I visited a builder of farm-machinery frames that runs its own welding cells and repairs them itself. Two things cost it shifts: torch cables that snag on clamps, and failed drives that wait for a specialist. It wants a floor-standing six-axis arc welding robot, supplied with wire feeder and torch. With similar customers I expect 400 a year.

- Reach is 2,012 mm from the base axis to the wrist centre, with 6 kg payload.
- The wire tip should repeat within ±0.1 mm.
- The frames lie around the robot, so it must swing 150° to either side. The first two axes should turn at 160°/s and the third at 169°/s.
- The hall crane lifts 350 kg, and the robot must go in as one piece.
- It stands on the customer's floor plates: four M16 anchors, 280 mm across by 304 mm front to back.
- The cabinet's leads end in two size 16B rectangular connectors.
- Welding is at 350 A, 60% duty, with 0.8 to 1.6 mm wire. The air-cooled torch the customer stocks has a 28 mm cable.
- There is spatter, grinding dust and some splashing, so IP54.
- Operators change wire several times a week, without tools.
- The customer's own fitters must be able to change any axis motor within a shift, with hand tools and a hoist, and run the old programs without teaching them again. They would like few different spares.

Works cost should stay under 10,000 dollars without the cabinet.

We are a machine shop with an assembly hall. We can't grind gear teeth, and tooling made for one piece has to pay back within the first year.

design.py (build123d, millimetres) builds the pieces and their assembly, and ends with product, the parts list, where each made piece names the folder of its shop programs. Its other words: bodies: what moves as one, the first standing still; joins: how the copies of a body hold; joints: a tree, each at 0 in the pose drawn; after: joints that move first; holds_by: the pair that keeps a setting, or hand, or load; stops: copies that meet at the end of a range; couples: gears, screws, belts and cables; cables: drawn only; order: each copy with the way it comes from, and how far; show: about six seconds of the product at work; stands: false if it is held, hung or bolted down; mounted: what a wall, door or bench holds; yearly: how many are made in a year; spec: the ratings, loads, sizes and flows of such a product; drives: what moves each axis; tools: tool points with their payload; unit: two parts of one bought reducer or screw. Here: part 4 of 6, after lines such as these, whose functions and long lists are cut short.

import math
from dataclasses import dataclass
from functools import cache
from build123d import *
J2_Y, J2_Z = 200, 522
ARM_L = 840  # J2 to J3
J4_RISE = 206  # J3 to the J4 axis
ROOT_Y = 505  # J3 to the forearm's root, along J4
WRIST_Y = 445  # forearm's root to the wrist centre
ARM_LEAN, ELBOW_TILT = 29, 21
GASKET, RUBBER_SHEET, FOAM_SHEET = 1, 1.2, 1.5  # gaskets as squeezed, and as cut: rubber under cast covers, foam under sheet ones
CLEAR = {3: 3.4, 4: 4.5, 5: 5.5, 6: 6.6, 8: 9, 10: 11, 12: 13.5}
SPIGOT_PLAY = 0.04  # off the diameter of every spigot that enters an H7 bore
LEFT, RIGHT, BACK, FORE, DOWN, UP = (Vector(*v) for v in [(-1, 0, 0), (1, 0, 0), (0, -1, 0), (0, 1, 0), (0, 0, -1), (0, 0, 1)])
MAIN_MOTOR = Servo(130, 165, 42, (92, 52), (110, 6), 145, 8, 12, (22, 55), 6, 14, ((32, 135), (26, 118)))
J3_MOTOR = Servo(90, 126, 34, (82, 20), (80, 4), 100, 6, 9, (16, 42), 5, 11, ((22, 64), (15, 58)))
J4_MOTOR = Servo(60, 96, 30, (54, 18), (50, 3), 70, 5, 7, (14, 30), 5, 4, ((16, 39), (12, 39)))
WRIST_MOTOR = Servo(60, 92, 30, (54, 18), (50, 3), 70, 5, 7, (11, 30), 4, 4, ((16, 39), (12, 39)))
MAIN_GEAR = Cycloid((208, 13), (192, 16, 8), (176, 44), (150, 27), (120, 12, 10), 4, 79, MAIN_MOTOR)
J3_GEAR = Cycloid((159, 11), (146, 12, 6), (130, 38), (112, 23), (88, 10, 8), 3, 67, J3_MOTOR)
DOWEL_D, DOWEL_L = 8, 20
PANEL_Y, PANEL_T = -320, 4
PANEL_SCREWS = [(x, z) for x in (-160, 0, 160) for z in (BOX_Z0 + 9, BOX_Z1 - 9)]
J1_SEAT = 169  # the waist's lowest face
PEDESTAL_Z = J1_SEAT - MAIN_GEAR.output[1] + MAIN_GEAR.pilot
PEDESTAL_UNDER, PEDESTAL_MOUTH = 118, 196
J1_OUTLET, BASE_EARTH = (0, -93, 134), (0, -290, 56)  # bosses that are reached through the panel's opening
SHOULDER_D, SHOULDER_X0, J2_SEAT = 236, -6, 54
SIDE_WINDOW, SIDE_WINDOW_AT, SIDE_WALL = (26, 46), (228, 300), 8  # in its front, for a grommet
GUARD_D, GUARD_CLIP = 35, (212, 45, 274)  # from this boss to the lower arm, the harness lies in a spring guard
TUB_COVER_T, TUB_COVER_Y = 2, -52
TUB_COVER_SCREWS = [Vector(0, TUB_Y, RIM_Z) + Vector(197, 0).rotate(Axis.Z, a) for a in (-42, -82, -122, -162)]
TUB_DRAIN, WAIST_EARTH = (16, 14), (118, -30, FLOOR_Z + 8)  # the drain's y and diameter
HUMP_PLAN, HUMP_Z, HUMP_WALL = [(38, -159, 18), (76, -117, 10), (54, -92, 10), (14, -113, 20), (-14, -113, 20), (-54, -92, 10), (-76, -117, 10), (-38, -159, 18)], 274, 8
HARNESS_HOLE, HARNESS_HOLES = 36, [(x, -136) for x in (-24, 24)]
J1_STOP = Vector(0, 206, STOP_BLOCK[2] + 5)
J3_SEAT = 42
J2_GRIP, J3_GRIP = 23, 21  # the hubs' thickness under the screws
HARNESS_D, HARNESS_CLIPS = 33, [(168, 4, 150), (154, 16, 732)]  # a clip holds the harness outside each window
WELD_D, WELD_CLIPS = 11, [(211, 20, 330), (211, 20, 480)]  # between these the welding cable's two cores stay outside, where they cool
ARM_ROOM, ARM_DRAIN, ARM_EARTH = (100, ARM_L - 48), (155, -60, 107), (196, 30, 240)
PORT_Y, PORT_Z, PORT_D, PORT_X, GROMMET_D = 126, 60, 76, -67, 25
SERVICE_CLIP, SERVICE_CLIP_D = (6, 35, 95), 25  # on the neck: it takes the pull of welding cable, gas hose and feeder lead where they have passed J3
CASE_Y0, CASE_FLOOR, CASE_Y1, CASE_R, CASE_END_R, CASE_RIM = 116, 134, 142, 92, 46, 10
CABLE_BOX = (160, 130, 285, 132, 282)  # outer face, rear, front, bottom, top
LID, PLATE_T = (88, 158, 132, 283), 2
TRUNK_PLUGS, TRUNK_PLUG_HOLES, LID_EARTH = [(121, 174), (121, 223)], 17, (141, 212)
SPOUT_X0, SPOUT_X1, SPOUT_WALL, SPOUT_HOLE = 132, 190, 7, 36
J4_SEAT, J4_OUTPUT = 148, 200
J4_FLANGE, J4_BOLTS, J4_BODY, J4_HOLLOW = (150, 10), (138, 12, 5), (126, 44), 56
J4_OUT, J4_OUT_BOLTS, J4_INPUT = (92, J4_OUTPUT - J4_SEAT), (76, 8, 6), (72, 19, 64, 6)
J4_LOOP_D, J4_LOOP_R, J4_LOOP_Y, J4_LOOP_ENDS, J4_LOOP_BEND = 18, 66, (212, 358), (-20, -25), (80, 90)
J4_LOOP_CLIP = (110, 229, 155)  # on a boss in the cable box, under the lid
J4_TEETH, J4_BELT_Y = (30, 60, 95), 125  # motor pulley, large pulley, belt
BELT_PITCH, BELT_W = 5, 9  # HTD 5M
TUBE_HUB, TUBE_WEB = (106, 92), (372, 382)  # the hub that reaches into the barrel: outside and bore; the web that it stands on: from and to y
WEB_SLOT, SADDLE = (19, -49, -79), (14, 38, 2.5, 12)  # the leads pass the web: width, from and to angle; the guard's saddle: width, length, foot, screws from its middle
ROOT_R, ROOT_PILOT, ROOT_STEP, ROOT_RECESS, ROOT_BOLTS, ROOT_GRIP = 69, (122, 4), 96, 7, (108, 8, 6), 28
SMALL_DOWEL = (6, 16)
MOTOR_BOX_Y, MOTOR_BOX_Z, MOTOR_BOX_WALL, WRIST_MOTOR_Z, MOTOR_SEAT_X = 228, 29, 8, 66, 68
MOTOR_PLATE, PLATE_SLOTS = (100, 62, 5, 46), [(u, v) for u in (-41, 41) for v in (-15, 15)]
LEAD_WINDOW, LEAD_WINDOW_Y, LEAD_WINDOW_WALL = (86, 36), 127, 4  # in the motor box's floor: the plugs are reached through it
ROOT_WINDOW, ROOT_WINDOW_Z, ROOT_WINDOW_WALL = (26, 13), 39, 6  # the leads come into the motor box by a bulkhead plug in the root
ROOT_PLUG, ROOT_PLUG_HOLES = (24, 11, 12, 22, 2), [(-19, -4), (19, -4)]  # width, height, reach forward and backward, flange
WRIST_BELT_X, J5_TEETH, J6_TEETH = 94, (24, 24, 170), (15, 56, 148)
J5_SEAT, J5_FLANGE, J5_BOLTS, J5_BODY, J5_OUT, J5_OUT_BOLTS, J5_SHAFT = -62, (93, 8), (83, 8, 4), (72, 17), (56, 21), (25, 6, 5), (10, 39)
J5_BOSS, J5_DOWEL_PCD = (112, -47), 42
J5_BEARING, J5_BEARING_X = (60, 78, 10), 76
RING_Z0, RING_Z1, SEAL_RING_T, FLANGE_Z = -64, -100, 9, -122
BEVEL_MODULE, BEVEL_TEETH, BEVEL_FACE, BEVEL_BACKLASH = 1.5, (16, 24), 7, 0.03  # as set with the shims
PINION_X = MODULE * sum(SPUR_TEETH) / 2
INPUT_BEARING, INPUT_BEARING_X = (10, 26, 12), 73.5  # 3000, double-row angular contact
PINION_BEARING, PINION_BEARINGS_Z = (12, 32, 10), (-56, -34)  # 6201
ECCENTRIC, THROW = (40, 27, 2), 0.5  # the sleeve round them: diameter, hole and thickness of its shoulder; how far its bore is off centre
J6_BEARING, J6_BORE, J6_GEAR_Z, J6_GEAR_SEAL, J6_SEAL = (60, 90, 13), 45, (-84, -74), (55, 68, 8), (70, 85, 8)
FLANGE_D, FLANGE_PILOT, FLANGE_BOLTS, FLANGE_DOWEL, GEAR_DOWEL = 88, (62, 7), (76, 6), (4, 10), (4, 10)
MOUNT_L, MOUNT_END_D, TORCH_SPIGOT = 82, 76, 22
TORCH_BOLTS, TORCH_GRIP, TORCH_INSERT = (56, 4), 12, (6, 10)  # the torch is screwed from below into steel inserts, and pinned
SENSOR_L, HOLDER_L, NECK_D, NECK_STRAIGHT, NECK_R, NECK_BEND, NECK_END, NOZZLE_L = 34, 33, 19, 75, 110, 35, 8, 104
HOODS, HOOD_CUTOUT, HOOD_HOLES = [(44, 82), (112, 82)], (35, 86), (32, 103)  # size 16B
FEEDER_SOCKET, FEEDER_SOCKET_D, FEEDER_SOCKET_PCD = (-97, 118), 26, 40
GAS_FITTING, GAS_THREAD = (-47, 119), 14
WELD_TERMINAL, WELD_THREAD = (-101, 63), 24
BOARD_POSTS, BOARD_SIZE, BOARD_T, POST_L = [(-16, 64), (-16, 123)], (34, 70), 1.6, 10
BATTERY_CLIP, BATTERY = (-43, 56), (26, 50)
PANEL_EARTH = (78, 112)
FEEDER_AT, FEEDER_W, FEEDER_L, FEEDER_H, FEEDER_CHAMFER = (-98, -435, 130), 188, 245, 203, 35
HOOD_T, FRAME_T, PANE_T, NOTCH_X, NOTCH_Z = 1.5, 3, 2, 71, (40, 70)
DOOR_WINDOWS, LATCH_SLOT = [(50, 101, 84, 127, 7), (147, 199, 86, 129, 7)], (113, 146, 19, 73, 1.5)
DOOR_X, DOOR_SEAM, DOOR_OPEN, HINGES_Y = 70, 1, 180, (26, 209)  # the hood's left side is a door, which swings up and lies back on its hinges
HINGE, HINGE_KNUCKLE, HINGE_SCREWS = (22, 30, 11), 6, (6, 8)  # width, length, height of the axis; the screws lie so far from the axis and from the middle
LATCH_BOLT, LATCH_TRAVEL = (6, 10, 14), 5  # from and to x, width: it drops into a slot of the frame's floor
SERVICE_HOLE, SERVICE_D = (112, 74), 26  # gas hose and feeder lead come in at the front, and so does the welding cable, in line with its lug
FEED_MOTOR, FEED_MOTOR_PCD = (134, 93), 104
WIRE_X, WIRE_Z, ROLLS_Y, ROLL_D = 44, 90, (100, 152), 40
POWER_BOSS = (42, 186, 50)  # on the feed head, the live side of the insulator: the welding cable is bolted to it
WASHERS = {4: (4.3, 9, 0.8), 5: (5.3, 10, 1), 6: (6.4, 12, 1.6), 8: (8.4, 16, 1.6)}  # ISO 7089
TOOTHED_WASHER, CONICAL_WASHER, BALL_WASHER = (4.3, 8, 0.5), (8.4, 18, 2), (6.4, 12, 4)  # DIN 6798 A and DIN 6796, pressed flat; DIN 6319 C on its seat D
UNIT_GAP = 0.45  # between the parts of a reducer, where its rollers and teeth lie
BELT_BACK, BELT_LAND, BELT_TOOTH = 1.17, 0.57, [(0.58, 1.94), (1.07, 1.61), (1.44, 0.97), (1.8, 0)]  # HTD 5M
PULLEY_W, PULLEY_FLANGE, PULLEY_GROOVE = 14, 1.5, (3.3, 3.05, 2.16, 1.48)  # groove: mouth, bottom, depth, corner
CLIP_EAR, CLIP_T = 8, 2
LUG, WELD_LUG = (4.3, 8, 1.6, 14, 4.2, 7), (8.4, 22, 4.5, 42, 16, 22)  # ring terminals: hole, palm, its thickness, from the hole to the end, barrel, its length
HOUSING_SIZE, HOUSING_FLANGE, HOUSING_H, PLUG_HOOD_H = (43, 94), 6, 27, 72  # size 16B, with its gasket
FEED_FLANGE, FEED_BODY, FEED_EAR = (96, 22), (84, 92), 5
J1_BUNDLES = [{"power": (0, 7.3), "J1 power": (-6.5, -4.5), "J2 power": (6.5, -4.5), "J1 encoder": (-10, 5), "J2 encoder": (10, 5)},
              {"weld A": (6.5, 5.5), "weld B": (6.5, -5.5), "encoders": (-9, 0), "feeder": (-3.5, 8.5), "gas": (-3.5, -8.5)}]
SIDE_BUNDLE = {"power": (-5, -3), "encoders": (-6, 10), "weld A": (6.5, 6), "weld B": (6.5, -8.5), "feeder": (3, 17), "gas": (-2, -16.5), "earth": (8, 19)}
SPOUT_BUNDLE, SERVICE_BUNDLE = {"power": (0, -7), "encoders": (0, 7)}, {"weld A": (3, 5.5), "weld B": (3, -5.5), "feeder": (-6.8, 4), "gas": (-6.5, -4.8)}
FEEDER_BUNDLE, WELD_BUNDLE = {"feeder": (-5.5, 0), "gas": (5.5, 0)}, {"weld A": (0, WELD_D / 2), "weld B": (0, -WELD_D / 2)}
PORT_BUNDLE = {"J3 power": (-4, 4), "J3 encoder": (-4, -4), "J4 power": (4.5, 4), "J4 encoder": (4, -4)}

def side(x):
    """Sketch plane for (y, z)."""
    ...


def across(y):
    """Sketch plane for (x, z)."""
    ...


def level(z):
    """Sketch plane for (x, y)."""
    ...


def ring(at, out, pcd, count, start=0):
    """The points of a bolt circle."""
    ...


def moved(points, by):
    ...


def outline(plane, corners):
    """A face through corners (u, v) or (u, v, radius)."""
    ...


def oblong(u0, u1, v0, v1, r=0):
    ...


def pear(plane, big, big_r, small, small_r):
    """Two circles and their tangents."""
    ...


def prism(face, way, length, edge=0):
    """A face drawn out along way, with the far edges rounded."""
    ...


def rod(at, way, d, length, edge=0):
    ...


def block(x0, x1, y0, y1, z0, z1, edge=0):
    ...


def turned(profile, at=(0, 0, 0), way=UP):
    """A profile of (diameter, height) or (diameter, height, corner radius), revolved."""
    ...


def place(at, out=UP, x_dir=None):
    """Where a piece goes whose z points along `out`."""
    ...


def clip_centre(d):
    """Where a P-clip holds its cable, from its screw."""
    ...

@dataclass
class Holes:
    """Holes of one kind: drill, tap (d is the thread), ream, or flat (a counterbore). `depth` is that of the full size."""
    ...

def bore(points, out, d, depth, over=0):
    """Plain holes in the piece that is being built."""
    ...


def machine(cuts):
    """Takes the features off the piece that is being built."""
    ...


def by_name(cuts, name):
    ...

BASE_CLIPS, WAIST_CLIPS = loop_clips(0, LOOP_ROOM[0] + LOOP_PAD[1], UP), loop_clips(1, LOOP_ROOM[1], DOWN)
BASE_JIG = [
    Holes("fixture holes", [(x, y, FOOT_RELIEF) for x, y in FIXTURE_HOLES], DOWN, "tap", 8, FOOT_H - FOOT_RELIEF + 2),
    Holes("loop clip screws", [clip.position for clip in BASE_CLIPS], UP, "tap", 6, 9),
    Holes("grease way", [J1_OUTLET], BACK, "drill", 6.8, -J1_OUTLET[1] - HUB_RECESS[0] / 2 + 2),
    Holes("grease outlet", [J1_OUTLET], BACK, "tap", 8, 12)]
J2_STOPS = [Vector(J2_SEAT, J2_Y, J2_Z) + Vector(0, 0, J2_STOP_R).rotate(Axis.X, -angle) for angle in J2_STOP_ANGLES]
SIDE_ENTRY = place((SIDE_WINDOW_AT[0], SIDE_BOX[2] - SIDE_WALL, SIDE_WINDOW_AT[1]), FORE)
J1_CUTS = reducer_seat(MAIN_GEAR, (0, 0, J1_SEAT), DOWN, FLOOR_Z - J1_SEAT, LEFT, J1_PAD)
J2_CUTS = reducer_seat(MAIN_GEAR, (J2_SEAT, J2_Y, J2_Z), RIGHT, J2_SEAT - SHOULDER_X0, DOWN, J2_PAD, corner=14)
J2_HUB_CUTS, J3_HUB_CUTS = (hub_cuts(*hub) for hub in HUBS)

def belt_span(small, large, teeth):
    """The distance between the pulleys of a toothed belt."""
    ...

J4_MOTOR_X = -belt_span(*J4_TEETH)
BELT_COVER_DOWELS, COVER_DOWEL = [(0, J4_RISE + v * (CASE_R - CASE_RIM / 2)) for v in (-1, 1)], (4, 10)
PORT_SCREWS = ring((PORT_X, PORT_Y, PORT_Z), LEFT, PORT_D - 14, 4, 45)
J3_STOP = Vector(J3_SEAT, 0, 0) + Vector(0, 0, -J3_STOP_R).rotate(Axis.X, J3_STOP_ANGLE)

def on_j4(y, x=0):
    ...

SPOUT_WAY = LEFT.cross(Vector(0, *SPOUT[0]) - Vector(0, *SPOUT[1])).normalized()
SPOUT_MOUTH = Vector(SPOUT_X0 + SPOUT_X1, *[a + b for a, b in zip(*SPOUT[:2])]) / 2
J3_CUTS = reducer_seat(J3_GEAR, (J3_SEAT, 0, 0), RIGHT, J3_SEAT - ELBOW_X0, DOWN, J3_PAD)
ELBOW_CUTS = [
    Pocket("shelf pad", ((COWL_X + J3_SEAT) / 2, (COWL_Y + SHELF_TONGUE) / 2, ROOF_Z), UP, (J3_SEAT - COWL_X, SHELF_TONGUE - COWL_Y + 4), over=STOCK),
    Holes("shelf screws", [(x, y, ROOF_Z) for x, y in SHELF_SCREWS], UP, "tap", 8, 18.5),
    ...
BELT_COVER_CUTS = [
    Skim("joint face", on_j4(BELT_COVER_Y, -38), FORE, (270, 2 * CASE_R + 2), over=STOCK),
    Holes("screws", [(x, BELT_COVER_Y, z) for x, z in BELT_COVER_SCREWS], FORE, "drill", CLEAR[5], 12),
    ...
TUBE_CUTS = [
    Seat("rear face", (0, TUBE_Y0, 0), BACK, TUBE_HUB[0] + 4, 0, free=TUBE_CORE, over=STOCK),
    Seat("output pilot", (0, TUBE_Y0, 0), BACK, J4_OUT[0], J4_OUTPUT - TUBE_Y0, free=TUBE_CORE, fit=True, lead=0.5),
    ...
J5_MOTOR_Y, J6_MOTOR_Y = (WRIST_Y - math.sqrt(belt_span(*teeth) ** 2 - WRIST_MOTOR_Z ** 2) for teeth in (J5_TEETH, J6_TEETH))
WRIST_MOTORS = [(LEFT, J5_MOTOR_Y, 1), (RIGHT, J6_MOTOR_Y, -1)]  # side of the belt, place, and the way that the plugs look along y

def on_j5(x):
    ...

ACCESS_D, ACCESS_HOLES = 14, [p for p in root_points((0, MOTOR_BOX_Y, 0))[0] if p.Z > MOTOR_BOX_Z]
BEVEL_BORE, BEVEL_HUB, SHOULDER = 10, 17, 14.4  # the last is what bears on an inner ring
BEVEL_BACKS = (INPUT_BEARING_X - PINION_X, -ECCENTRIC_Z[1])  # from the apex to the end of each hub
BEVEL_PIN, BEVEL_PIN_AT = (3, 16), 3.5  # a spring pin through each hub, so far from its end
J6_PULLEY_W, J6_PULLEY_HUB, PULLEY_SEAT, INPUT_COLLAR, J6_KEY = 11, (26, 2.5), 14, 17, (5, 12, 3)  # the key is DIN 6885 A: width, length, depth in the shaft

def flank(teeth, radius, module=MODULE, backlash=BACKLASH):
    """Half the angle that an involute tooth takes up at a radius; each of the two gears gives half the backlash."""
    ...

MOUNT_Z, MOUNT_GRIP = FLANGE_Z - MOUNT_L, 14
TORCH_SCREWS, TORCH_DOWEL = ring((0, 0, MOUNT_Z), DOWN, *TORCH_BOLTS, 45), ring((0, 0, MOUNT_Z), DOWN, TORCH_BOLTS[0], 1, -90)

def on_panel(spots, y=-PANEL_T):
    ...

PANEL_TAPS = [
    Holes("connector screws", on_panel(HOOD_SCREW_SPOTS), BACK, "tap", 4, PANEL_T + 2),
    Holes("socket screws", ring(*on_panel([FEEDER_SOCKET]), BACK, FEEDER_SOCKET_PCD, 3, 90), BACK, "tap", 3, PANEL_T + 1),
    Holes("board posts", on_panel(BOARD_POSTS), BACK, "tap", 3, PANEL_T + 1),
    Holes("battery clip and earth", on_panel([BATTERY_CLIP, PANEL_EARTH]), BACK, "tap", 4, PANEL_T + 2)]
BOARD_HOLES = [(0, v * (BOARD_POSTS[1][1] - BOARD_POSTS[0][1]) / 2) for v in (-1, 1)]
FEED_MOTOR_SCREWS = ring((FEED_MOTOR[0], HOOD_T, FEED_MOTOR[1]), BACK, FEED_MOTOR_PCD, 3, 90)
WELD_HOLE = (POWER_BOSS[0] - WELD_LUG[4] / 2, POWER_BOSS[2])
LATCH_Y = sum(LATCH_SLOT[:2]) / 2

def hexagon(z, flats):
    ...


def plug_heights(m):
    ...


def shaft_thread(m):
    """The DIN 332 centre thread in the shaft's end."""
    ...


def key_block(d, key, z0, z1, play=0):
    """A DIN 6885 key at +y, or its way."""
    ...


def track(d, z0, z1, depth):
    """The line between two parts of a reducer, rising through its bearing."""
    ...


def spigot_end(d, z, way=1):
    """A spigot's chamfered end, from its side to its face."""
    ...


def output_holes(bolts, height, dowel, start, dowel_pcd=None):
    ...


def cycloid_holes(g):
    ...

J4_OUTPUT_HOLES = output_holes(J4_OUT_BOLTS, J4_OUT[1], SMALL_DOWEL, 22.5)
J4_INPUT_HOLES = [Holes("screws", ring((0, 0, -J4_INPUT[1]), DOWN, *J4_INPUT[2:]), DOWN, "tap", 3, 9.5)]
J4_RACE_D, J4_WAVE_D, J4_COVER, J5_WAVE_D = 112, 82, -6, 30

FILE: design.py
def make_j4_circular_spline():
    inner, shaft, (d, t), depth = J4_RACE_D + UNIT_GAP, J4_INPUT[0] + 0.1, J4_FLANGE, J4_BODY[1]
    with BuildPart() as case:
        add(turned([(shaft, -t), (d, -t), (d, 0), (J4_BODY[0] - SPIGOT_PLAY, 0), *spigot_end(*J4_BODY), (inner, depth), *track(inner, 24, 40, 8)[::-1], (inner, J4_COVER), (shaft, J4_COVER)]))
        bore(ring((0, 0, 0), UP, *J4_BOLTS[:2], 15), UP, CLEAR[J4_BOLTS[2]], t)
    return case.part


def make_j4_flexspline():
    (d, height), race, inner, start = J4_OUT, J4_RACE_D - SPIGOT_PLAY, J4_WAVE_D + UNIT_GAP, J4_COVER + UNIT_GAP
    with BuildPart() as output:
        add(turned([(race, start), *track(race, 24, 40, 8), (race, J4_BODY[1]), (d - SPIGOT_PLAY, J4_BODY[1]), *spigot_end(d, height), (J4_HOLLOW - 2, height), (J4_HOLLOW - 2, 34), (inner, 34),
                    *track(inner, 2, 20, -12)[::-1], (inner, start)]))
        machine(J4_OUTPUT_HOLES)
    return output.part


def make_j4_wave_generator():
    """The hollow input shaft, on its own two bearings."""
    (d, depth), start = J4_INPUT[:2], J4_COVER + UNIT_GAP
    with BuildPart() as generator:
        add(turned([(J4_HOLLOW, -depth), *spigot_end(d, -depth, -1)[::-1], (d - SPIGOT_PLAY, start), (J4_WAVE_D, start), *track(J4_WAVE_D, 2, 20, -12), (J4_WAVE_D, 33), (J4_HOLLOW, 33)]))
        machine(J4_INPUT_HOLES)
    return generator.part


J5_OUTPUT_HOLES = output_holes(J5_OUT_BOLTS, J5_OUT[1], SMALL_DOWEL, 0, J5_DOWEL_PCD)
J5_KEY, J5_COVER = 3, 14


def make_j5_circular_spline():
    inner, (d, t) = J5_OUT[0] + UNIT_GAP, J5_FLANGE
    with BuildPart() as case:
        add(turned([(J5_SHAFT[0] + 0.1, -t), (inner, -t), *track(inner, 3, 14, 6), (inner, J5_BODY[1]), *spigot_end(*J5_BODY)[::-1], (J5_BODY[0] - SPIGOT_PLAY, 0), (d, 0), (d, -t), (66, -t),
                    (62, -J5_COVER), (J5_SHAFT[0] + 0.1, -J5_COVER)]))
        bore(ring((0, 0, 0), UP, *J5_BOLTS[:2], 22.5), UP, CLEAR[J5_BOLTS[2]], t)
    return case.part


def make_j5_flexspline():
    (d, height), start = J5_OUT, UNIT_GAP - J5_FLANGE[1]
    with BuildPart() as output:
        add(turned([(d - SPIGOT_PLAY, start), *track(d - SPIGOT_PLAY, 3, 14, 6), *spigot_end(d, height), (0, height), (0, 4), (J5_WAVE_D + UNIT_GAP, 4), (J5_WAVE_D + UNIT_GAP, start)]))
        machine(J5_OUTPUT_HOLES)
    return output.part


def make_j5_wave_generator():
    (d, length), start = J5_SHAFT, 0.1 - J5_FLANGE[1]
    with BuildPart() as generator:
        add(turned([(0, -length), (d - 1, -length), (d - 0.02, 0.5 - length), (d - 0.02, start), (J5_WAVE_D, start), (J5_WAVE_D, 3.8), (0, 3.8)]))
        add(key_block(d, J5_KEY, 3 - length, -J5_COVER - 3))
    return generator.part


# ---------------------------------------------------------------- bought: belts, pulleys and bevel gears


def pitch_radius(teeth):
    return teeth * BELT_PITCH / (2 * math.pi)


def make_belt(teeth):
    """The motor's pulley lies at the origin and the other at +x, where a tooth stands at the far end."""
    r1, r2, span = pitch_radius(teeth[0]), pitch_radius(teeth[1]), belt_span(*teeth)
    a = math.asin((r2 - r1) / span)
    wrap, run, loop = r2 * (math.pi / 2 + a), span * math.cos(a), teeth[2] * BELT_PITCH

    def point(s, h):
        s = (s + loop / 2) % loop - loop / 2
        along = min(max(abs(s) - wrap, 0), run)
        turn = min(abs(s), wrap) / r2 + max(abs(s) - wrap - run, 0) / r1
        r = r2 + (r1 - r2) * along / run + h
        return span * (1 - along / run) + r * math.cos(turn), math.copysign(r * math.sin(turn), s), -BELT_W / 2

    tooth = [(-u, depth) for u, depth in BELT_TOOTH[::-1]] + BELT_TOOTH
    inside = Wire.make_polygon([point(k * BELT_PITCH + u, -BELT_LAND - depth) for k in range(teeth[2]) for u, depth in tooth])
    with BuildPart() as belt:
        extrude(Face(pear(level(-BELT_W / 2), (span, 0), r2 + BELT_BACK, (0, 0), r1 + BELT_BACK).outer_wire(), [inside]), BELT_W, UP)
    return belt.part


@dataclass(frozen=True)
class Pulley:
    """The belt runs on z = 0 and the hub points down. The set screw lies at +y, on the key, and a groove `twist` from +x. A pulley without a key is bolted on."""
    teeth: int
    bore: float
    key: float
    hub: tuple
    screw_z: float
    screw: int = 4
    twist: float = 0
    flanged: bool = True
    width: float = PULLEY_W

    @property
    def seat(self):
        return self.bore / 2 + 0.4 * self.key

    @property
    def rim(self):
        return self.hub[0] / 2 if self.screw_z else pitch_radius(self.teeth) - BELT_LAND


J4_PULLEY_SEAT = J4_SEAT - J4_INPUT[1] - J4_BELT_Y  # where the reducer's hollow shaft ends in the large pulley


def make_pulley(p):
    (mouth, bottom, depth, corner), r, half = PULLEY_GROOVE, pitch_radius(p.teeth) - BELT_LAND, p.width / 2
    lip, end = PULLEY_FLANGE * p.flanged, -half - p.hub[1]
    groove = prism(outline(level(lip - half), [(r + 0.3, mouth / 2), (r - depth, bottom / 2, corner), (r - depth, -bottom / 2, corner), (r + 0.3, -mouth / 2)]), UP, p.width - 2 * lip)
    with BuildPart() as pulley:
        add(turned([(p.bore + 1, half), (2 * r, half), (2 * r, -half), (p.hub[0], -half), (p.hub[0], end), (p.bore + 1, end), (p.bore, end + 0.5), (p.bore, half - 0.5)]))
        if p.flanged:
            add([turned(oblong(2 * r - 1, 2 * r + 3.8, z, z + lip)) for z in (-half, half - lip)])
        add([groove.rotate(Axis.Z, p.twist + 360 * k / p.teeth) for k in range(p.teeth)], mode=Mode.SUBTRACT)
        if p.key:
            add(key_block(p.bore, p.key, end, half, 0.02), mode=Mode.SUBTRACT)
            add(rod((0, 0, p.screw_z), FORE, p.screw, p.rim + 0.5), mode=Mode.SUBTRACT)
        else:
            bore([(0, 0, half)], UP, J4_INPUT[0], half - J4_PULLEY_SEAT)
            bore(ring((0, 0, half), UP, *J4_INPUT[2:]), UP, CLEAR[3], half - end)
    return pulley.part


def make_bevel(k):
    """The pinion (0), with a tooth at +x, or the gear (1), with a gap there: the apex lies at the origin, the hub points up, and the cross pin lies along y."""
    teeth, back, m = BEVEL_TEETH[k], BEVEL_BACKS[k], BEVEL_MODULE
    cone, length = math.atan2(teeth, BEVEL_TEETH[1 - k]), m * math.hypot(*BEVEL_TEETH) / 2
    along, outward, virtual = Vector(math.sin(cone), 0, math.cos(cone)), Vector(math.cos(cone), 0, -math.sin(cone)), teeth / math.cos(cone)
    pitch, toe = m * virtual / 2, 1 - BEVEL_FACE / length

    def point(r, angle=0):
        return along * length + outward * (r * math.cos(angle) - pitch) + FORE * r * math.sin(angle)

    radii = [pitch + m * h for h in (-1.25, -0.6, -0.3, 0, 0.35, 0.7, 1.15)]
    gap = [point(r, hand * (math.pi / virtual - flank(virtual, r, m, BEVEL_BACKLASH))) for hand in (-1, 1) for r in radii[::hand]]
    gap = Solid.make_loft([Wire.make_polygon([p * f for p in gap]) for f in (toe - 0.15, 1.1)], True)
    tip, heel = point(pitch + m), point(pitch - 2 * m)
    with BuildPart() as gear:
        add(turned([(BEVEL_BORE, heel.Z * toe), (2 * heel.X * toe, heel.Z * toe), (2 * tip.X * toe, tip.Z * toe), (2 * tip.X, tip.Z), (2 * heel.X, heel.Z), (BEVEL_HUB, heel.Z + 0.5),
                    (BEVEL_HUB, back - 0.7), (SHOULDER, back), (BEVEL_BORE, back)]))
        add([gap.rotate(Axis.Z, 360 * (n + 0.5 * (k == 0)) / teeth) for n in range(teeth)], mode=Mode.SUBTRACT)
        bore([(0, BEVEL_HUB, back - BEVEL_PIN_AT)], FORE, BEVEL_PIN[0], 2 * BEVEL_HUB)
    return gear.part


# ---------------------------------------------------------------- bought: what sits in the panel. Its outer face is z = 0.


@cache
def make_connector_housing():
    """Bulkhead housing with its contact insert and two latches."""
    (w, h), (cut_w, cut_h) = HOUSING_SIZE, HOOD_CUTOUT
    with BuildPart() as housing:
        extrude(outline(level(0), oblong(-w / 2, w / 2, -h / 2 - 10, h / 2 + 10, 4)), HOUSING_FLANGE, UP)
        extrude(outline(level(0), oblong(-w / 2, w / 2, -h / 2, h / 2, 5)), HOUSING_H, UP)
        extrude(outline(level(0), oblong(1 - cut_w / 2, cut_w / 2 - 1, 1 - cut_h / 2, cut_h / 2 - 1, 2)), 12, DOWN)
        for v in (-1, 1):
            latch = [(v * (h / 2 - 1), 12), (v * (h / 2 + 5), 14, 2), (v * (h / 2 + 10), 30, 2), (v * (h / 2 + 7), 40, 1), (v * (h / 2 + 4), 40, 1), (v * (h / 2 + 0.2), 33), (v * (h / 2 + 0.2), 24), (v * (h / 2 - 1), 24)]
            extrude(outline(side(-11), latch), 22, RIGHT)
            add([rod((-w / 2 - 3, v * 30, 14), RIGHT, 15, w + 6), rod((-w / 2 - 2, v * (h / 2 + 12), 32), RIGHT, 7, w + 4)])
            add([prism(pear(side(x), (v * 30, 14), 6, (v * (h / 2 + 12), 32), 3), RIGHT, 1.4) for x in (-w / 2 - 1.7, w / 2 + 0.3)])
        bore([(u * HOOD_HOLES[0] / 2, v * HOOD_HOLES[1] / 2, 0) for u in (-1, 1) for v in (-1, 1)], DOWN, CLEAR[4], HOUSING_FLANGE)
    return housing.part

@cache
def make_connector_hood():
    """The cabinet cable's hood, with its entry on top."""
    w, h = HOUSING_SIZE
    end = HOUSING_H + PLUG_HOOD_H
    with BuildPart() as hood:
        extrude(outline(side(-w / 2), [(-h / 2, HOUSING_H), (h / 2, HOUSING_H), (h / 2, HOUSING_H + 22), (h / 2 - 6, end), (-h / 2 + 3, end)]), w, RIGHT)
        fillet([e for e in hood.edges() if e.center().Z > HOUSING_H + 1 and not (e.length == w and e.center().Z < end)], 4)
        add(block(4 - w / 2, w / 2 - 4, 7 - h / 2, h / 2 - 10, HOUSING_H, end - 4), mode=Mode.SUBTRACT)
        bore([(0, h / 2, end - 25)], FORE, 25, 14)
    return hood.part


def make_feeder_socket():
    spots = ring((0, 0, 0), UP, FEEDER_SOCKET_PCD, 3, 90)
    with BuildPart() as socket:
        add(turned([(0, -16), (FEEDER_SOCKET_D, -16), (FEEDER_SOCKET_D, 0), (35, 0), (35, 2), (28, 2), (28, 12), (23, 12), (23, 8), (0, 8)]))
        add([rod(p, UP, 8, 2) for p in spots])
        bore(spots, DOWN, CLEAR[3], 2)
        bore([(0, 0, 8), *ring((0, 0, 8), UP, 13, 6)], UP, 3.5, 7)
    return socket.part


def make_gas_fitting():
    with BuildPart() as fitting:
        add(turned([(6, -24), (10, -24), (10, -14), (GAS_THREAD, -14), (GAS_THREAD, 15), (12, 16), (8, 16), (8, 4), (6, 4)]))
        extrude(hexagon(0, 17) - Face(Wire.make_circle(5)), 5, UP)
    return fitting.part


def make_weld_terminal():
    """An insulated feed-through, with a flat lug for the cable from the power source."""
    with BuildPart() as terminal:
        add(turned([(0, -26), (16, -26), (16, -16), (WELD_THREAD, -16), (WELD_THREAD, 0), (50, 0), (50, 4), (30, 4), (28, 22), (0, 22)]))
        extrude(hexagon(4, 41), 9, UP)
        add(block(-2, 2, -13, 13, 21, 56))
        bore([(2, 0, 44)], RIGHT, 8.5, 4)
    return terminal.part


def make_thin_nut(thread, flats):
    with BuildPart() as nut:
        extrude(hexagon(0, flats), 6, UP)
        bore([(0, 0, 0)], DOWN, thread, 6)
    return nut.part


def make_post():
    with BuildPart() as post:
        extrude(hexagon(0, 5.5), POST_L, UP)
        add(rod((0, 0, 0), DOWN, 3, PANEL_T))
        bore([(0, 0, POST_L)], UP, 3, 7)
    return post.part


@cache
def make_p_clip(d, width=15, screw=6):
    """DIN 3016-1, rubber-lined; its screw stands at the origin."""
    centre, half = clip_centre(d), width / 2
    with BuildPart() as clip:
        add([rod(centre + BACK * half, FORE, d + 2 * CLIP_T, width), block(centre.X, half, -half, half, 0, CLIP_T)])
        bore([centre + FORE * half], FORE, d, width)
        bore([(0, 0, CLIP_T)], UP, round(1.07 * screw, 1), CLIP_T)
    return clip.part


@cache
def make_lug(size):
    """The wire leaves along +x."""
    hole, palm, t, end, barrel, crimp = size
    with BuildPart() as lug:
        extrude(pear(level(0), (0, 0), palm / 2, (end - crimp, 0), barrel / 2 - 0.5), t, UP)
        add(rod((end, 0, barrel / 2 + 0.05), LEFT, barrel, crimp))
        bore([(end, 0, barrel / 2)], RIGHT, barrel - t, crimp)
        bore([(0, 0, t)], UP, hole, t)
    return lug.part


def make_battery():
    with BuildPart() as battery:
        add(rod((0, 0, -BATTERY[1] / 2), UP, *BATTERY, edge=1))
    return battery.part


TRUNK_PLUG, BRANCH_PLUG = (26, 44, 20), (11, 14, 16)
TRUNK_PLUG_TAPS = [Holes("screws", [(0, v * TRUNK_PLUG_HOLES, 0) for v in (-1, 1)], UP, "tap", 3, 7)]
BRANCHES = {joint: Vector(x, y, -TRUNK_PLUG[2]) for joint, x, y in (("J3", -6.5, -14.5), ("J4", -6.5, 14.5), ("J5", 6.5, -14.5), ("J6", 6.5, 14.5))}


def make_trunk_plug():
    """A trunk ends in this block under the lid. It has four keyed sockets, one for each branch."""
    w, length, h = TRUNK_PLUG
    with BuildPart() as plug:
        extrude(outline(level(0), oblong(-w / 2, w / 2, -length / 2, length / 2, 1)), h, DOWN)
        add([block(p.X - 4, p.X + 4, p.Y - 5.5, p.Y + 5.5, -h, 8 - h) for p in BRANCHES.values()], mode=Mode.SUBTRACT)
        machine(TRUNK_PLUG_TAPS)
    return plug.part


def make_branch_plug():
    """It is small enough to pass the port, the duct and the tube's web with its lead on."""
    w, length, h = BRANCH_PLUG
    with BuildPart() as plug:
        extrude(outline(level(0), oblong(-w / 2, w / 2, -length / 2, length / 2, 2)), h, DOWN)
        add(block(-4, 4, -5.5, 5.5, 0, 7))
    return plug.part


def make_root_plug():
    """A keyed bulkhead plug pair, where the forearm parts from its tube."""
    w, h, ahead, behind, t = ROOT_PLUG
    ear = ROOT_PLUG_HOLES[1][0] + 4
    with BuildPart() as plug:
        extrude(outline(level(-ahead), oblong(-w / 2, w / 2, -h / 2, h / 2, 4.5)), ahead + behind, UP)
        extrude(outline(level(0), [(-ear, -8, 3), (ear, -8, 3), (ear, 0, 3), (w / 2 + 1, h / 2 + 1, 3), (-w / 2 - 1, h / 2 + 1, 3), (-ear, 0, 3)]), t, UP)
        bore([(x, y, t) for x, y in ROOT_PLUG_HOLES], UP, CLEAR[3], t)
    return plug.part


SADDLE_H = TUBE_WEB[0] - J4_LOOP_Y[1]


def make_saddle():
    """It is screwed down first, and its strap is then drawn round the guard, which lies along y."""
    w, length, t, screws = SADDLE
    with BuildPart() as saddle:
        extrude(outline(level(0), oblong(-w / 2, w / 2, -length / 2, length / 2, 4)), t, UP)
        add([block(-w / 2, w / 2, -4, 4, 0, SADDLE_H), rod((0, -4, SADDLE_H), FORE, J4_LOOP_D + 2.6, 8)])
        bore([(0, 4, SADDLE_H)], FORE, J4_LOOP_D, 8)
        bore([(0, v * screws, t) for v in (-1, 1)], UP, CLEAR[4], t)
    return saddle.part


# ---------------------------------------------------------------- bought: wire drive, in the feeder's coordinates

DRIVE_Y, DRIVE_X, INSULATOR_T = HOOD_T + FRAME_T, 62, 8
DRIVE_TAPS = [Holes("motor screws", moved(FEED_MOTOR_SCREWS, FORE * FRAME_T), BACK, "tap", 5, 11)]
DRIVE_FRONT = ROLLS_Y[1] + 44
HEAD_TAPS = [Holes("welding cable", [POWER_BOSS], LEFT, "tap", 8, 15.5)]


def make_feed_motor():
    x, z = FEED_MOTOR
    with BuildPart() as motor:
        add(turned([(0, -FRAME_T), (40, -FRAME_T), (40, 0), (FEED_FLANGE[0], 0), (*FEED_FLANGE, 3), (FEED_BODY[0], FEED_FLANGE[1] + 2), (*FEED_BODY, 12), (0, FEED_BODY[1])], (x, HOOD_T, z), BACK))
        add([rod(p, BACK, 14, FEED_EAR) for p in FEED_MOTOR_SCREWS])
        bore(moved(FEED_MOTOR_SCREWS, BACK * FEED_EAR), FORE, 10, FEED_FLANGE[1] + 2)
        bore(FEED_MOTOR_SCREWS, FORE, CLEAR[5], FEED_EAR)
    return motor.part


def make_feed_gear_case():
    x, z = FEED_MOTOR
    with BuildPart() as case:
        add([rod((x, DRIVE_Y, z), FORE, 84, 15), rod((x, DRIVE_Y, z), FORE, 50, ROLLS_Y[1], 6), block(DRIVE_X + INSULATOR_T, x, ROLLS_Y[0] - 30, ROLLS_Y[1] + 30, 38, z + 12)])
        add([prism(pear(across(DRIVE_Y), (x, z), 26, (p.X, p.Z), 6), FORE, 15) for p in FEED_MOTOR_SCREWS])
        machine(DRIVE_TAPS)
    return case.part


def make_feed_insulator():
    with BuildPart() as plate:
        extrude(outline(side(DRIVE_X), oblong(DRIVE_Y + 4, DRIVE_FRONT, 30, 168, 6)), INSULATOR_T, RIGHT)
    return plate.part


def make_feed_head():
    """The plate with its inlet and outlet blocks and pressure arms. The outlet block passes the welding current to the torch cable."""
    with BuildPart() as head:
        add(block(DRIVE_X - 8, DRIVE_X, DRIVE_Y + 12, DRIVE_FRONT, 36, 156))
        add([block(WIRE_X - 18, DRIVE_X - 1, y0, y1, WIRE_Z - 26, WIRE_Z + 42, 2) for y0, y1 in ((DRIVE_Y + 22, ROLLS_Y[0] - 34), (DRIVE_FRONT - 20, DRIVE_FRONT))])
        add([block(WIRE_X - 10, DRIVE_X - 1, y - 24, y + 24, WIRE_Z + ROLL_D + 2, WIRE_Z + ROLL_D + 14, 2) for y in ROLLS_Y])
        add(block(POWER_BOSS[0], DRIVE_X - 1, POWER_BOSS[1] - 12, DRIVE_FRONT, 36, WIRE_Z - 24))
        bore([(WIRE_X, DRIVE_Y, WIRE_Z)], BACK, 2, FEEDER_L)
        machine(HEAD_TAPS)
    return head.part


def make_feed_rolls():
    """Two grooved pairs, which pinch the wire."""
    roll = [(0, 0), (ROLL_D - 4, 0), (ROLL_D - 4, 4), (ROLL_D, 4), (ROLL_D, 9), (ROLL_D - 1, 10), (ROLL_D, 11), (ROLL_D, 16), (18, 16), (18, 24, 2), (0, 24)]
    with BuildPart() as rolls:
        add([turned(roll, (DRIVE_X - 8, y, WIRE_Z + v * (ROLL_D / 2 + 0.1)), LEFT) for y in ROLLS_Y for v in (-1, 1)])
    return rolls.part


def make_wire_inlet():
    with BuildPart() as inlet:
        add(turned([(2, 0), (15, 0), (15, 36, 3), (5, 36), (2, 31)]))
    return inlet.part


def hinge_taps(hand):
    return Holes("screws", [(hand * HINGE_SCREWS[0], v * HINGE_SCREWS[1], 0) for v in (-1, 1)], DOWN, "tap", 3, 6)


def make_hinge_leaf(hand):
    """The hood's leaf (1) has the pin and the outer knuckles, the door's (-1) the middle one. Wide open, their tops meet."""
    (w, length, h), pin, middle = HINGE, HINGE_KNUCKLE / 2, HINGE[1] / 5
    outer, inner = [rod((0, v * middle, h), FORE * v, HINGE_KNUCKLE, length / 2 - middle) for v in (-1, 1)], rod((0, 0.1 - middle, h), FORE, HINGE_KNUCKLE, 2 * middle - 0.2)
    with BuildPart() as leaf:
        add(prism(outline(level(0), oblong(-w / 2, w / 2, -length / 2, length / 2, 4)), UP, h, 2))
        add(block(*sorted((-hand * w, hand * DOOR_SEAM / 2)), -length, length, 0, h), mode=Mode.SUBTRACT)
        for y0, y1 in [(-middle, middle)] if hand > 0 else [(-length, 0.1 - middle), (middle - 0.1, length)]:
            bore([(0, y1, h)], FORE, HINGE_KNUCKLE + 0.2, y1 - y0)
        add([*outer, rod((0, -middle, h), FORE, pin, 2 * middle)] if hand > 0 else inner)
        if hand < 0:
            bore([(0, middle, h)], FORE, pin + 0.06, 2 * middle)
        machine([hinge_taps(hand)])
    return leaf.part


def latch_face(x, by=0, up=0):
    """The latch's slot, made smaller all round, and shorter at the top."""
    y0, y1, z0, z1, r = LATCH_SLOT
    return outline(side(x), oblong(y0 + by, y1 - by, z0 + by, z1 - by - up, r))


def make_latch_case():
    """It snaps into the door from inside."""
    (y0, y1, z0, z1, _), (x0, x1, w) = LATCH_SLOT, LATCH_BOLT
    with BuildPart() as case:
        extrude(latch_face(-1.5, 0.1), x1 + 4.5, RIGHT)
        extrude(latch_face(HOOD_T, -2), 2, RIGHT)
        for y, v in ((y0, -1), (y1, 1)):
            extrude(outline(level(z0 + 17), [(0, y - v), (0, y + 0.5 * v), (-1.5, y - 0.1 * v), (-1.5, y - v)]), z1 - z0 - 34, UP)
        extrude(latch_face(-1.5, 2), x1 + 2.6, RIGHT, mode=Mode.SUBTRACT)
        add(block(x0 - 0.1, x1 + 0.1, LATCH_Y - w / 2 - 0.1, LATCH_Y + w / 2 + 0.1, 0, z0 + 3), mode=Mode.SUBTRACT)
    return case.part


def make_latch_slider():
    """A finger lifts it by its recess. The bolt's ramp rides over the floor's edge as the door shuts."""
    (y0, y1, z0, z1, r), (x0, x1, w) = LATCH_SLOT, LATCH_BOLT
    with BuildPart() as slider:
        extrude(outline(side(-0.5), oblong(y0 + 2.1, y1 - 2.1, z0 + 2, z1 - 2 - LATCH_TRAVEL, r)), x1 + 1.5, RIGHT)
        extrude(latch_face(-0.5, 5, LATCH_TRAVEL + 6), x1 - 1, RIGHT, mode=Mode.SUBTRACT)
        extrude(outline(across(LATCH_Y - w / 2), [(x0, 0), (x0 + 0.6, 0), (x1, 5.5), (x1, z0 + 3), (x0, z0 + 3)]), w, FORE)
    return slider.part


# ---------------------------------------------------------------- bought: torch, in the wrist's coordinates

HOLDER_Z = MOUNT_Z - SENSOR_L
NECK_Z = HOLDER_Z - HOLDER_L
TORCH_BORE = 8  # wire liner and gas
BEND_CENTRE = Vector(0, -NECK_R, NECK_Z - NECK_STRAIGHT)
NOZZLE_WAY = DOWN.rotate(Axis.X, -NECK_BEND)
NECK_BENT = BEND_CENTRE + Vector(0, NECK_R, 0).rotate(Axis.X, -NECK_BEND)
NOZZLE_AT = NECK_BENT + NOZZLE_WAY * NECK_END


def make_shock_sensor():
    top = MOUNT_Z + TORCH_SPIGOT
    with BuildPart() as sensor:
        add(turned([(TORCH_BORE, top), *spigot_end(J6_BORE, top)[::-1], (J6_BORE - SPIGOT_PLAY, MOUNT_Z), (66, MOUNT_Z), (66, MOUNT_Z - 4), (69, MOUNT_Z - 5), (69, MOUNT_Z - 18, 3), (62, MOUNT_Z - 21),
                    (58, HOLDER_Z, 4), (TORCH_BORE, HOLDER_Z)]))
        bore(TORCH_SCREWS, UP, CLEAR[4], TORCH_GRIP)
        bore(moved(TORCH_SCREWS, DOWN * SENSOR_L), DOWN, 7.5, SENSOR_L - TORCH_GRIP)
        bore(TORCH_DOWEL, UP, FLANGE_DOWEL[0], FLANGE_DOWEL[1] / 2)
    return sensor.part


def make_neck_holder():
    with BuildPart() as holder:
        add(turned([(TORCH_BORE, HOLDER_Z), (42, HOLDER_Z), (42, HOLDER_Z - 10, 2), (36, HOLDER_Z - 13), (34, NECK_Z, 4), (TORCH_BORE, NECK_Z)]))
    return holder.part


def make_torch_neck():
    start = BEND_CENTRE + FORE * NECK_R
    with BuildPart() as neck:
        with BuildLine() as path:
            Line((0, 0, NECK_Z), start)
            TangentArc(start, NECK_BENT, tangent=DOWN)
            Line(NECK_BENT, NOZZLE_AT)
        with BuildSketch(level(NECK_Z)):
            Circle(NECK_D / 2)
            Circle(TORCH_BORE / 2, mode=Mode.SUBTRACT)
        sweep(path=path.line)
    return neck.part


def make_nozzle():
    with BuildPart() as nozzle:
        add(turned([(14, 0), (NECK_D + 1, 0), (NECK_D + 1, 20), (NECK_D + 3, 22), (NECK_D + 3, 40), (NECK_D, 41), (NECK_D + 2, 43), (NECK_D + 2, NOZZLE_L - 22), (16, NOZZLE_L), (13, NOZZLE_L), (16, NOZZLE_L - 24), (16, 20), (14, 20)]))
    return nozzle.part


def make_contact_tip():
    """The gas diffuser with the contact tip."""
    with BuildPart() as tip:
        add(turned([(TORCH_BORE, 0), (14, 0), (14, 20), (11, 24), (11, 66), (8, 66), (8, NOZZLE_L - 4), (5, NOZZLE_L + 3), (1.4, NOZZLE_L + 3), (1.4, 62), (TORCH_BORE, 58)]))
        bore([(-6, 0, 48)], LEFT, 2.5, 12)
    return tip.part


# ---------------------------------------------------------------- where everything sits

WORLD = Location()
ARM = Pos(0, J2_Y, J2_Z) * Rot(ARM_LEAN, 0, 0)
ELBOW = ARM * Pos(0, 0, ARM_L) * Rot(ELBOW_TILT - ARM_LEAN, 0, 0)
TUBE = ELBOW * Pos(0, 0, J4_RISE)
FOREARM = TUBE * Pos(0, ROOT_Y, 0)
WRIST = FOREARM * Pos(0, WRIST_Y, 0)
PANEL = Pos(0, PANEL_Y - GASKET, 0)
FEEDER = ELBOW * Pos(FEEDER_AT)


def at(frame, *point):
    return [round(v, 3) for v in (frame * Pos(*point)).position]


def way(frame, direction=UP):
    return [round(v, 6) for v in (frame * Pos(direction)).position - frame.position]


def heads(frame, points, out, lift=0):
    """The places of screws that come from `out`, with their heads `lift` above the points."""
    return [frame * place(Vector(p) + out * lift, out) for p in points]


def heads_in(frame, holes, lift):
    return heads(frame, holes.at, holes.out, lift)


# J1 to J3: the reducer's seat, with x the way that the motor's plugs look, and the same place on the link that the output drives
MAIN_SEATS = [(MAIN_GEAR, WORLD, (0, 0, J1_SEAT), DOWN, LEFT), (MAIN_GEAR, WORLD, (J2_SEAT, J2_Y, J2_Z), RIGHT, BACK), (J3_GEAR, ELBOW, (J3_SEAT, 0, 0), RIGHT, FORE)]
CASES = [frame * place(seat, out) for _, frame, seat, out, _ in MAIN_SEATS]
INPUTS = [frame * place(seat, out, plugs) for _, frame, seat, out, plugs in MAIN_SEATS]
OUTPUTS = [place((0, 0, J1_SEAT), DOWN), ARM * place((J2_SEAT, 0, 0), RIGHT), ARM * place((J3_SEAT, 0, ARM_L), RIGHT)]
GEARS = [gear for gear, *_ in MAIN_SEATS]


def pulley_pair(frame, motor, driven, out, teeth):
    """The places of a belt, of the motor's pulley and of the driven one; the first may stand half a tooth round."""
    belt = frame * place(motor, out, Vector(driven) - Vector(motor))
    return belt, belt * Rot(0, 0, (teeth[0] + teeth[2]) % 2 * 180 / teeth[0]), belt * Pos(belt_span(*teeth), 0, 0)


J4_BELT, *J4_PULLEYS = pulley_pair(ELBOW, on_j4(J4_BELT_Y, J4_MOTOR_X), on_j4(J4_BELT_Y), BACK, J4_TEETH)
J5_BELT, *J5_PULLEYS = pulley_pair(FOREARM, (-WRIST_BELT_X, J5_MOTOR_Y, WRIST_MOTOR_Z), on_j5(-WRIST_BELT_X), LEFT, J5_TEETH)
J6_BELT, *J6_PULLEYS = pulley_pair(FOREARM, (WRIST_BELT_X, J6_MOTOR_Y, WRIST_MOTOR_Z), on_j5(WRIST_BELT_X), RIGHT, J6_TEETH)
FLIP = Rot(0, 180, 0)
J4_CASE, J5_CASE = ELBOW * place(on_j4(J4_SEAT), FORE), FOREARM * place(on_j5(J5_SEAT), RIGHT)
J4_WAVE = J4_PULLEYS[1] * FLIP * Pos(0, 0, J4_SEAT - J4_BELT_Y)
J5_WAVE = J5_PULLEYS[1] * FLIP * Pos(0, 0, WRIST_BELT_X + J5_SEAT)
TRUNNION, INPUT_SHAFT = WRIST * place((0, 0, 0), RIGHT), WRIST * place((0, 0, 0), RIGHT, DOWN)
PINION, ECCENTRIC_PLACE = WRIST * Pos(PINION_X, 0, 0), WRIST * Pos(PINION_X, THROW, 0)
BEVELS = [INPUT_SHAFT * Pos(0, 0, PINION_X), PINION * FLIP]
PLATES = [FOREARM * place((out.X * MOTOR_SEAT_X, y, WRIST_MOTOR_Z), out, FORE * plugs) for out, y, plugs in WRIST_MOTORS]

SERVOS = [MAIN_MOTOR, MAIN_MOTOR, J3_MOTOR, J4_MOTOR, WRIST_MOTOR, WRIST_MOTOR]
MOTORS = [*[seat * Pos(0, 0, -gear.motor_at) for seat, gear in zip(INPUTS, GEARS)], ELBOW * place(on_j4(CASE_Y1, J4_MOTOR_X), BACK, DOWN), *PLATES]
ROTORS = [*MOTORS[:3], J4_PULLEYS[0] * Pos(0, 0, J4_BELT_Y - CASE_Y1), *[p[0] * Pos(0, 0, MOTOR_SEAT_X - WRIST_BELT_X) for p in (J5_PULLEYS, J6_PULLEYS)]]
PULLEYS = {
    "J4 motor pulley": (Pulley(J4_TEETH[0], J4_MOTOR.shaft[0], J4_MOTOR.key, (30, 6), -10), J4_PULLEYS[0]),
    "J4 pulley": (Pulley(J4_TEETH[1], J4_HOLLOW, 0, (J4_INPUT[0] + 2, 1), 0, flanged=False), J4_PULLEYS[1] * FLIP),
    "J5 motor pulley": (Pulley(J5_TEETH[0], WRIST_MOTOR.shaft[0], WRIST_MOTOR.key, (27, 10), -12), J5_PULLEYS[0]),
    "J5 pulley": (Pulley(J5_TEETH[1], J5_SHAFT[0], J5_KEY, (27, 10), -12, flanged=False), J5_PULLEYS[1]),
    "J6 motor pulley": (Pulley(J6_TEETH[0], WRIST_MOTOR.shaft[0], WRIST_MOTOR.key, (24, 10), -12), J6_PULLEYS[0]),
    "J6 pulley": (Pulley(J6_TEETH[1], PULLEY_SEAT, J6_KEY[0], J6_PULLEY_HUB, 0, twist=math.degrees(math.atan2(WRIST_MOTOR_Z, WRIST_Y - J6_MOTOR_Y)), flanged=False, width=J6_PULLEY_W),
                  INPUT_SHAFT * Pos(0, 0, WRIST_BELT_X) * FLIP)}

BEARINGS = {  # size, where the rings part, places
    "J5 bearing": (J5_BEARING, 0.4, [TRUNNION * Pos(0, 0, J5_BEARING_X)]),
    "Input bearing": (INPUT_BEARING, 0.32, [TRUNNION * Pos(0, 0, INPUT_BEARING_X)]),
    "Pinion bearing": (PINION_BEARING, 0.32, [PINION * Pos(0, 0, z) for z in PINION_BEARINGS_Z]),
    "J6 bearing": (J6_BEARING, 0.45, [WRIST * Pos(0, 0, RING_Z1)])}
HOOD_PLACES = [PANEL * place(p, BACK) for p in on_panel(HOODS)]
SOCKET, GAS, TERMINAL = (PANEL * place(p, BACK) for p in on_panel([FEEDER_SOCKET, GAS_FITTING, WELD_TERMINAL]))
BEHIND_PANEL = Pos(0, 0, -PANEL_T - 6)
BOARD = PANEL * place((BOARD_POSTS[0][0], POST_L, (BOARD_POSTS[0][1] + BOARD_POSTS[1][1]) / 2), FORE, LEFT)
CLIP = PANEL * place(*on_panel([BATTERY_CLIP], 0), FORE)
BATTERY_PLACE = CLIP * place(clip_centre(BATTERY[0]), BACK)
GUARD_CLIPS = [place(GUARD_CLIP, RIGHT, DOWN), ARM * place(HARNESS_CLIPS[0], RIGHT)]
HARNESS_CLIP_PLACE, WELD_CLIP_PLACES = ARM * place(HARNESS_CLIPS[1], RIGHT), heads(ARM, WELD_CLIPS, RIGHT)
SERVICE_CLIP_PLACE, J4_CLIP_PLACE = ELBOW * place(SERVICE_CLIP, UP, BACK), ELBOW * place(J4_LOOP_CLIP, UP, FORE)
ROOT_PLUG_PLACE = FOREARM * place((0, ROOT_RECESS, ROOT_WINDOW_Z), BACK)
HINGES = [FEEDER * Pos(DOOR_X, y, FEEDER_H) for y in HINGES_Y]
STOPS = [place(J1_STOP, DOWN), *heads(WORLD, J2_STOPS, RIGHT), ELBOW * place(J3_STOP, RIGHT)]
PORT = ELBOW * place((PORT_X - GASKET, PORT_Y, PORT_Z), LEFT)
LID_PLACE = ELBOW * Pos(0, 0, CABLE_BOX[4] + GASKET)
TRUNK_PLACES = [LID_PLACE * Pos(x, y) for x, y in TRUNK_PLUGS]
LEAD_WINDOW_PLACE = FOREARM * Pos(0, LEAD_WINDOW_Y, MOTOR_BOX_Z)
EARTH_POINTS = [  # body, and the bare face that a toothed washer and a lug lie on
    ("base", PANEL * place(*on_panel([PANEL_EARTH], 0), FORE, DOWN)), ("base", place(BASE_EARTH, BACK)), ("waist", place(WAIST_EARTH, UP, RIGHT)),
    ("arm", ARM * place(ARM_EARTH, RIGHT, DOWN)), ("elbow", LID_PLACE * place((*LID_EARTH, 0), DOWN, BACK))]
LUGS = [where * Pos(0, 0, TOOTHED_WASHER[2]) for _, where in EARTH_POINTS]
WELD_LUG_PLACE = FEEDER * place(POWER_BOSS, LEFT)
INSERTS = heads(WRIST, TORCH_SCREWS, UP)
ROOT_WASHERS = heads_in(TUBE, by_name(TUBE_CUTS, "root screws"), ROOT_GRIP)
NOZZLE = WRIST * place(NOZZLE_AT, NOZZLE_WAY)


def plug_of(name):
    """The diameter and the place of a motor's "power" or "encoder" plug."""
    joint, k = int(name[1]) - 1, name.endswith("encoder")
    m = SERVOS[joint]
    d, reach = m.plugs[k]
    return d, MOTORS[joint] * Pos(reach - min(d / 2, 12, (reach - m.frame / 2) / 2), 0, plug_heights(m)[k])


def loosely(bundle):
    """In a grommet, rubber lies between the cables."""
    return {name: (1.15 * x, 1.15 * y) for name, (x, y) in bundle.items()}


LOOP_ENTRIES = ["Waist entry", "Service entry"]

ENTRIES = {  # name: body, place, opening, wall, cables
    **{name: ("waist", place((x, y, HUMP_Z), UP, BACK), HARNESS_HOLE, HUMP_WALL, loosely(bundle)) for name, (x, y), bundle in zip(LOOP_ENTRIES, HARNESS_HOLES, J1_BUNDLES)},
    "Side entry": ("waist", SIDE_ENTRY, SIDE_WINDOW, SIDE_WALL, SIDE_BUNDLE, 2),
    "Spout entry": ("elbow", ELBOW * place(SPOUT_MOUTH, SPOUT_WAY, RIGHT), SPOUT_HOLE, SPOUT_WALL, SPOUT_BUNDLE),
    "Port entry": ("elbow", PORT, GROMMET_D, PLATE_T, PORT_BUNDLE),
    "Feeder entry": ("elbow", FEEDER * place((SERVICE_HOLE[0], FEEDER_L - HOOD_T, SERVICE_HOLE[1]), BACK, UP.rotate(Axis.Y, -30)), SERVICE_D, FRAME_T, FEEDER_BUNDLE),
    "Weld entry": ("elbow", FEEDER * place((WELD_HOLE[0], FEEDER_L - HOOD_T, WELD_HOLE[1]), BACK), SERVICE_D, FRAME_T, loosely(WELD_BUNDLE))}
HOLE_PLUGS = heads(FOREARM, ACCESS_HOLES, FORE, -MOTOR_BOX_WALL)


def set_screw(name, length):
    pulley, where = PULLEYS[name]
    return f"ISO4026 M{pulley.screw}x{length}", heads(where, [(0, pulley.seat, pulley.screw_z)], FORE, length)


def cross_pin(k):
    d, length = BEVEL_PIN
    return f"ISO8752 {d}x{length}", [BEVELS[k] * place((0, length / 2, BEVEL_BACKS[k] - BEVEL_PIN_AT), FORE, UP)]


def motor_screws(k, washer=0):
    return heads(MOTORS[k], ring((0, 0, 0), UP, SERVOS[k].pcd, 4, 45), DOWN, SERVOS[k].flange + washer)


def on_plates(washer=0):
    return [p for plate in PLATES for p in heads(plate, PLATE_SLOTS, UP, MOTOR_PLATE[2] + washer)]


def case_screws(k):
    pcd, count, _ = GEARS[k].case_bolts
    return heads(CASES[k], ring((0, 0, 0), UP, pcd, count, 180 / count), UP, GEARS[k].flange[1])


def dowel(frame, holes, length):
    return heads_in(frame, holes[-1], -length / 2)


def gear_screw(k, length):
    return f"J{k + 1} rotor", f"ISO4762 M{shaft_thread(GEARS[k].motor).d}x{length}", [INPUTS[k] * Pos(0, 0, -UNIT_GAP)]


def on_clips(*clips):
    return [clip * Pos(0, 0, CLIP_T) for clip in clips]


def earth_screw(k, length):
    return EARTH_POINTS[k][0], f"ISO7380 M4x{length}", [LUGS[k] * Pos(0, 0, LUG[2])]


# Every screw but those of the lugs is set with threadlocker, the plugs with thread sealant, and the flanges of the J4 and J5 reducers with liquid gasket.
FASTENERS = {  # name: body, size, places
    "Panel washer": ("base", "ISO7089 M5", heads(PANEL, on_panel(PANEL_SCREWS, GASKET), BACK)),
    "Panel screw": ("base", "ISO7380 M5x12", heads(PANEL, on_panel(PANEL_SCREWS), BACK)),
    "Connector screw": ("base", "ISO7380 M4x10", heads_in(PANEL, PANEL_TAPS[0], HOUSING_FLANGE)),
    "Socket screw": ("base", "ISO7380 M3x6", heads_in(PANEL, PANEL_TAPS[1], 2)),
    "Board screw": ("base", "ISO7380 M3x6", heads(BOARD, BOARD_HOLES, UP, BOARD_T)),
    "Battery clip screw": ("base", "ISO7380 M4x6", [CLIP * Pos(0, 0, CLIP_T)]),
    "Panel earth screw": earth_screw(0, 6),
    "Base earth screw": earth_screw(1, 8),
    "Waist earth screw": earth_screw(2, 8),
    "Arm earth screw": earth_screw(3, 8),
    "Lid earth screw": earth_screw(4, 6),
    "Base plug": ("base", "ISO4026 M8x8", heads_in(WORLD, by_name(BASE_JIG, "fixture holes"), 0)),
    "Base grease plug": ("base", "ISO4026 M8x8", heads_in(WORLD, by_name(BASE_JIG, "grease outlet"), 0)),
    "Loop clip screw": ("base", "ISO7380 M6x8", on_clips(*BASE_CLIPS)),
    "Waist clip screw": ("waist", "ISO7380 M6x10", on_clips(*WAIST_CLIPS, GUARD_CLIPS[0])),
    "Elbow clip screw": ("elbow", "ISO7380 M6x12", on_clips(SERVICE_CLIP_PLACE, J4_CLIP_PLACE)),
    "J1 output screw": ("base", "ISO4762 M10x40", heads_in(OUTPUTS[0], cycloid_holes(MAIN_GEAR)[0], PEDESTAL_Z - MAIN_GEAR.pilot - PEDESTAL_UNDER)),
    "J1 dowel": ("base", "ISO2338 8x20", dowel(OUTPUTS[0], cycloid_holes(MAIN_GEAR), DOWEL_L)),
    "J1 reducer screw": ("waist", "ISO4762 M8x30", case_screws(0)),
    "J1 motor screw": ("waist", "ISO4762 M8x25", motor_screws(0)),
    "J2 reducer screw": ("waist", "ISO4762 M8x30", case_screws(1)),
    "J2 motor screw": ("waist", "ISO4762 M8x25", motor_screws(1)),
    "Waist grease plug": ("waist", "ISO4026 M6x8", [p for cuts in (J1_CUTS, J2_CUTS) for p in heads_in(WORLD, by_name(cuts, "grease inlet"), 0)]),
    "J1 gear screw": gear_screw(0, 40),
    "J2 gear screw": gear_screw(1, 40),
    "J3 gear screw": gear_screw(2, 35),
    "Tub cover screw": ("waist", "ISO7380 M5x10", heads(WORLD, TUB_COVER_SCREWS, UP, TUB_COVER_T)),
    "J2 output screw": ("arm", "ISO4762 M10x40", heads_in(OUTPUTS[1], cycloid_holes(MAIN_GEAR)[0], J2_GRIP)),
    "J2 dowel": ("arm", "ISO2338 8x20", dowel(OUTPUTS[1], cycloid_holes(MAIN_GEAR), DOWEL_L)),
    "J3 output screw": ("arm", "ISO4762 M8x35", heads_in(OUTPUTS[2], cycloid_holes(J3_GEAR)[0], J3_GRIP)),
    "J3 dowel": ("arm", "ISO2338 8x20", dowel(OUTPUTS[2], cycloid_holes(J3_GEAR), DOWEL_L)),
    "Harness clip screw": ("arm", "ISO7380 M6x8", heads(ARM, HARNESS_CLIPS + WELD_CLIPS, RIGHT, CLIP_T)),
    "Arm grease plug": ("arm", "ISO4026 M8x8", [p for cuts in (J2_HUB_CUTS, J3_HUB_CUTS) for p in heads_in(ARM, cuts[0], 0)]),
    "J3 reducer screw": ("elbow", "ISO4762 M6x25", case_screws(2)),
    "J3 motor screw": ("elbow", "ISO4762 M6x20", motor_screws(2)),
    "Elbow grease plug": ("elbow", "ISO4026 M6x8", heads_in(ELBOW, by_name(J3_CUTS, "grease inlet"), 0)),
    "J4 reducer screw": ("elbow", "ISO4762 M5x20", heads_in(ELBOW, by_name(ELBOW_CUTS, "J4 reducer screws"), J4_FLANGE[1])),
    "J4 motor washer": ("elbow", "ISO7089 M4", motor_screws(3)),
    "J4 motor screw": ("elbow", "ISO4762 M4x16", motor_screws(3, WASHERS[4][2])),
    "Belt cover screw": ("elbow", "ISO4762 M5x20", heads_in(ELBOW, by_name(BELT_COVER_CUTS, "screw seats"), -by_name(BELT_COVER_CUTS, "screw seats").depth)),
    "Cover dowel": ("elbow", "ISO2338 4x10", heads_in(ELBOW, by_name(ELBOW_CUTS, "belt cover dowels"), -COVER_DOWEL[1] / 2)),
    "Port screw": ("elbow", "ISO7380 M4x10", heads(ELBOW, PORT_SCREWS, LEFT, GASKET + PLATE_T)),
